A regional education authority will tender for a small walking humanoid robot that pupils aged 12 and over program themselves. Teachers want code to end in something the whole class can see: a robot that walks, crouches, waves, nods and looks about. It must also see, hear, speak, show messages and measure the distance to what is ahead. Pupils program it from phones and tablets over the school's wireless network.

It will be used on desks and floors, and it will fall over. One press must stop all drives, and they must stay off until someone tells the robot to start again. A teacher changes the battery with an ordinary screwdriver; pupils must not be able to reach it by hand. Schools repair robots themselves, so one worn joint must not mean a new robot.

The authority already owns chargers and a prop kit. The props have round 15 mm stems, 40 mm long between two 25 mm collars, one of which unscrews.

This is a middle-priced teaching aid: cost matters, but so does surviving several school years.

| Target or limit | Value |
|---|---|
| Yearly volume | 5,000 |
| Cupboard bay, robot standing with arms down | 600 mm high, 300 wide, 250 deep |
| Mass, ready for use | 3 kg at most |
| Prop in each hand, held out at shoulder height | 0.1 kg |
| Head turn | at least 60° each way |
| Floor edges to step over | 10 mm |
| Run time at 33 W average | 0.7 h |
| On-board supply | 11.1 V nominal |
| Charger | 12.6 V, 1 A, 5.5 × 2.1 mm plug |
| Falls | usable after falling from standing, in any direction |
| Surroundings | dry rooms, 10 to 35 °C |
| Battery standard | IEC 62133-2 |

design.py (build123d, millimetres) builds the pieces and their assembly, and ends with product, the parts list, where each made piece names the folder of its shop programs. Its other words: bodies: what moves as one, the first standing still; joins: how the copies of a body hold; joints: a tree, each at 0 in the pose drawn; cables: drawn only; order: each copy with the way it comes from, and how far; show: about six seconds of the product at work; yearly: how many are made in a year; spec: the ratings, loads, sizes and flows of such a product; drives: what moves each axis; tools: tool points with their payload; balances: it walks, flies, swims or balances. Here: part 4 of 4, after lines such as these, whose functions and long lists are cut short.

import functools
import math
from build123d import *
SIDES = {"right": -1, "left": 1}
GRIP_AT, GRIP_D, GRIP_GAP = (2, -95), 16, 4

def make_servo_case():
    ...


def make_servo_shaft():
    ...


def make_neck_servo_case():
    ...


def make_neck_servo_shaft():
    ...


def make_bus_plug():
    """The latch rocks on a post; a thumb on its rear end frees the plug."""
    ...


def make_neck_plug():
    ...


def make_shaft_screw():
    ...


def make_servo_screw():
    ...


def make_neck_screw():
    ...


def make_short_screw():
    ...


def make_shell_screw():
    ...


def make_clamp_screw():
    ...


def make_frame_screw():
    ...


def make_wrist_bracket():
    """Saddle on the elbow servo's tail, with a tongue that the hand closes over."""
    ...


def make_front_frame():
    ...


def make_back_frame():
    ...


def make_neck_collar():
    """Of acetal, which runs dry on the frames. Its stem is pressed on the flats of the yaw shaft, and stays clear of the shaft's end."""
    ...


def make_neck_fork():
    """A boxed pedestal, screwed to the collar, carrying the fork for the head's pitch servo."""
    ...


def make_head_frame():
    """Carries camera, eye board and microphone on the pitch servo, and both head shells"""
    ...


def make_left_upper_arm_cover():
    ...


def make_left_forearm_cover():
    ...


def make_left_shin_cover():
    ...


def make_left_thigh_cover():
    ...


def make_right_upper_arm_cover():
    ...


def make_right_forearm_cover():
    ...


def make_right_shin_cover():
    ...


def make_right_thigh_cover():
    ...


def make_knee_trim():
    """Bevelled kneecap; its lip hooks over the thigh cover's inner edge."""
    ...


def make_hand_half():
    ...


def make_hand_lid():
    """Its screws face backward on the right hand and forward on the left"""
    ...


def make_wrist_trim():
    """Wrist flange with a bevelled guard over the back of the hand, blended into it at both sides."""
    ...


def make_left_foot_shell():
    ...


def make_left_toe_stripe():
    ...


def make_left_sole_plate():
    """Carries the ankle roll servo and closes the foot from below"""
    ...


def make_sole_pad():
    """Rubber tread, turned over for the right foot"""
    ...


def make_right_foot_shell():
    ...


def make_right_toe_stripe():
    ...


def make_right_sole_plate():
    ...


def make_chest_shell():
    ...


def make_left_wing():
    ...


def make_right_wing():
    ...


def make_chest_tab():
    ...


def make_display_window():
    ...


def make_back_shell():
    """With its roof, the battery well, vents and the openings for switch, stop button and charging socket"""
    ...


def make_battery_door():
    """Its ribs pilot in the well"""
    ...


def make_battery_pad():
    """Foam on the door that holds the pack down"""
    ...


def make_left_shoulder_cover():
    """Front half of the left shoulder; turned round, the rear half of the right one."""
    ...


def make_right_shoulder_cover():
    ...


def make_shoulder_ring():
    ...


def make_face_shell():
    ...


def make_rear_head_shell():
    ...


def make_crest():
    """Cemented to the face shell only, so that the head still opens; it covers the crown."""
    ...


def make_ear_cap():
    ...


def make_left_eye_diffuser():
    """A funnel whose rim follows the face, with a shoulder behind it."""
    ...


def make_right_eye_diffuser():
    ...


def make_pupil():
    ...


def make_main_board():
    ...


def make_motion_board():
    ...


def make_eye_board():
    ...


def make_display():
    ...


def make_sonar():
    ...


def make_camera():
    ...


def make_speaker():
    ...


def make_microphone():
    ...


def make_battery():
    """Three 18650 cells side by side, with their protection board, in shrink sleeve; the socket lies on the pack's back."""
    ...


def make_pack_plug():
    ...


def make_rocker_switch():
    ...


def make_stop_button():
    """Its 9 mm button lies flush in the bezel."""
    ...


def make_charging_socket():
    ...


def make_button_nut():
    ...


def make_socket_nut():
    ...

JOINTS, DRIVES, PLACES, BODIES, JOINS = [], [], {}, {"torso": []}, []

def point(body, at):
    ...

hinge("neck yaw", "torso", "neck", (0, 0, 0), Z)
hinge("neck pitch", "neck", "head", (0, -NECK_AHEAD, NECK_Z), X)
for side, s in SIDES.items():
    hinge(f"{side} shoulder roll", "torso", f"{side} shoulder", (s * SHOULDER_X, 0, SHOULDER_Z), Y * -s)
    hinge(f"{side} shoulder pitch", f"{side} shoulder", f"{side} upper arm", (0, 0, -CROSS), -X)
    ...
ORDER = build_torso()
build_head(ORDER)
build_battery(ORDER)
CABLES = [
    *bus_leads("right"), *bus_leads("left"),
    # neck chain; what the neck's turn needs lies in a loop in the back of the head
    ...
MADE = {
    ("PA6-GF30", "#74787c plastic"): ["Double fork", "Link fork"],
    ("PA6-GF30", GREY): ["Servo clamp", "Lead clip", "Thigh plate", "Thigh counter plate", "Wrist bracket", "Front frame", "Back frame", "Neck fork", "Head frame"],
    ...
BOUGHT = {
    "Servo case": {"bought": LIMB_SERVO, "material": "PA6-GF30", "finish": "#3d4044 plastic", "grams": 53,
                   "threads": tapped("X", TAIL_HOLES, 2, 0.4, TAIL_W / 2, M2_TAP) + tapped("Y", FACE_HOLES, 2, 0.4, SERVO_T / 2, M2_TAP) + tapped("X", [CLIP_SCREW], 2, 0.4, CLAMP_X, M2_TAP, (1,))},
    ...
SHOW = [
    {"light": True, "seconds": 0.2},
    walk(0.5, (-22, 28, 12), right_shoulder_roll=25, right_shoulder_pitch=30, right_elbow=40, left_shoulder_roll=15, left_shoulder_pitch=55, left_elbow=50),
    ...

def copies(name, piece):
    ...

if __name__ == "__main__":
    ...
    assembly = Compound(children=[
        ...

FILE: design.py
        *copies("Wrist bracket", make_wrist_bracket()),  # Wrist bracket
        *copies("Front frame", make_front_frame()),  # Front frame
        *copies("Back frame", make_back_frame()),  # Back frame
        *copies("Neck collar", make_neck_collar()),  # Neck collar
        *copies("Neck fork", make_neck_fork()),  # Neck fork
        *copies("Head frame", make_head_frame()),  # Head frame
        *copies("Chest shell", make_chest_shell()),  # Chest shell
        *copies("Back shell", make_back_shell()),  # Back shell
        *copies("Battery door", make_battery_door()),  # Battery door
        *copies("Face shell", make_face_shell()),  # Face shell
        *copies("Rear head shell", make_rear_head_shell()),  # Rear head shell
        *copies("Crest", make_crest()),  # Crest
        *copies("Hand half", make_hand_half()),  # Hand half
        *copies("Hand lid", make_hand_lid()),  # Hand lid
        *copies("Right shoulder cover", make_right_shoulder_cover()),  # Right shoulder cover
        *copies("Right upper arm cover", make_right_upper_arm_cover()),  # Right upper arm cover
        *copies("Right forearm cover", make_right_forearm_cover()),  # Right forearm cover
        *copies("Right thigh cover", make_right_thigh_cover()),  # Right thigh cover
        *copies("Right shin cover", make_right_shin_cover()),  # Right shin cover
        *copies("Right foot shell", make_right_foot_shell()),  # Right foot shell
        *copies("Right sole plate", make_right_sole_plate()),  # Right sole plate
        *copies("Left shoulder cover", make_left_shoulder_cover()),  # Left shoulder cover
        *copies("Left upper arm cover", make_left_upper_arm_cover()),  # Left upper arm cover
        *copies("Left forearm cover", make_left_forearm_cover()),  # Left forearm cover
        *copies("Left thigh cover", make_left_thigh_cover()),  # Left thigh cover
        *copies("Left shin cover", make_left_shin_cover()),  # Left shin cover
        *copies("Left foot shell", make_left_foot_shell()),  # Left foot shell
        *copies("Left sole plate", make_left_sole_plate()),  # Left sole plate
        *copies("Ear cap", make_ear_cap()),  # Ear cap
        *copies("Left wing", make_left_wing()),  # Left wing
        *copies("Right wing", make_right_wing()),  # Right wing
        *copies("Chest tab", make_chest_tab()),  # Chest tab
        *copies("Shoulder ring", make_shoulder_ring()),  # Shoulder ring
        *copies("Wrist trim", make_wrist_trim()),  # Wrist trim
        *copies("Knee trim", make_knee_trim()),  # Knee trim
        *copies("Left toe stripe", make_left_toe_stripe()),  # Left toe stripe
        *copies("Right toe stripe", make_right_toe_stripe()),  # Right toe stripe
        *copies("Left eye diffuser", make_left_eye_diffuser()),  # Left eye diffuser
        *copies("Right eye diffuser", make_right_eye_diffuser()),  # Right eye diffuser
        *copies("Pupil", make_pupil()),  # Pupil
        *copies("Display window", make_display_window()),  # Display window
        *copies("Sole pad", make_sole_pad()),  # Sole pad
        *copies("Battery pad", make_battery_pad()),  # Battery pad
        *copies("Main board", make_main_board()),  # Main board
        *copies("Motion board", make_motion_board()),  # Motion board
        *copies("Eye board", make_eye_board()),  # Eye board
        *copies("Servo case", make_servo_case()),  # Servo case
        *copies("Servo shaft", make_servo_shaft()),  # Servo shaft
        *copies("Neck servo case", make_neck_servo_case()),  # Neck servo case
        *copies("Neck servo shaft", make_neck_servo_shaft()),  # Neck servo shaft
        *copies("Bus plug", make_bus_plug()),  # Bus plug
        *copies("Neck plug", make_neck_plug()),  # Neck plug
        *copies("Shaft screw", make_shaft_screw()),  # Shaft screw
        *copies("Servo screw", make_servo_screw()),  # Servo screw
        *copies("Neck screw", make_neck_screw()),  # Neck screw
        *copies("Short screw", make_short_screw()),  # Short screw
        *copies("Shell screw", make_shell_screw()),  # Shell screw
        *copies("Clamp screw", make_clamp_screw()),  # Clamp screw
        *copies("Frame screw", make_frame_screw()),  # Frame screw
        *copies("Display", make_display()),  # Display
        *copies("Sonar", make_sonar()),  # Sonar
        *copies("Camera", make_camera()),  # Camera
        *copies("Speaker", make_speaker()),  # Speaker
        *copies("Microphone", make_microphone()),  # Microphone
        *copies("Battery", make_battery()),  # Battery
        *copies("Pack plug", make_pack_plug()),  # Pack plug
        *copies("Rocker switch", make_rocker_switch()),  # Rocker switch
        *copies("Stop button", make_stop_button()),  # Stop button
        *copies("Button nut", make_button_nut()),  # Button nut
        *copies("Charging socket", make_charging_socket()),  # Charging socket
        *copies("Socket nut", make_socket_nut()),  # Socket nut
    ])

product = {
    "name": "Educational programmable humanoid robot",
    "yearly": 5000,
    "pieces": {**{name: {"folder": name.lower().replace(" ", "_"), "material": material, "finish": finish} for (material, finish), names in MADE.items() for name in names}, **BOUGHT},
    "bodies": BODIES,
    "joins": JOINS,
    "joints": JOINTS,
    "drives": DRIVES,
    "tools": [{"on": f"Hand half-{k + 1}", "at": point(f"{side} forearm", (s * GRIP_AT[0], 0, GRIP_AT[1])), "payload_kg": 0.1} for k, (side, s) in enumerate(SIDES.items())],
    "balances": True,
    "cables": CABLES,
    "order": ORDER,  # each lead is plugged in before the cover or shell over it goes on
    "show": SHOW,
    "spec": {"grams": 2400, "volts": 11.1, "watts": 33, "run_hours": 0.7},
}
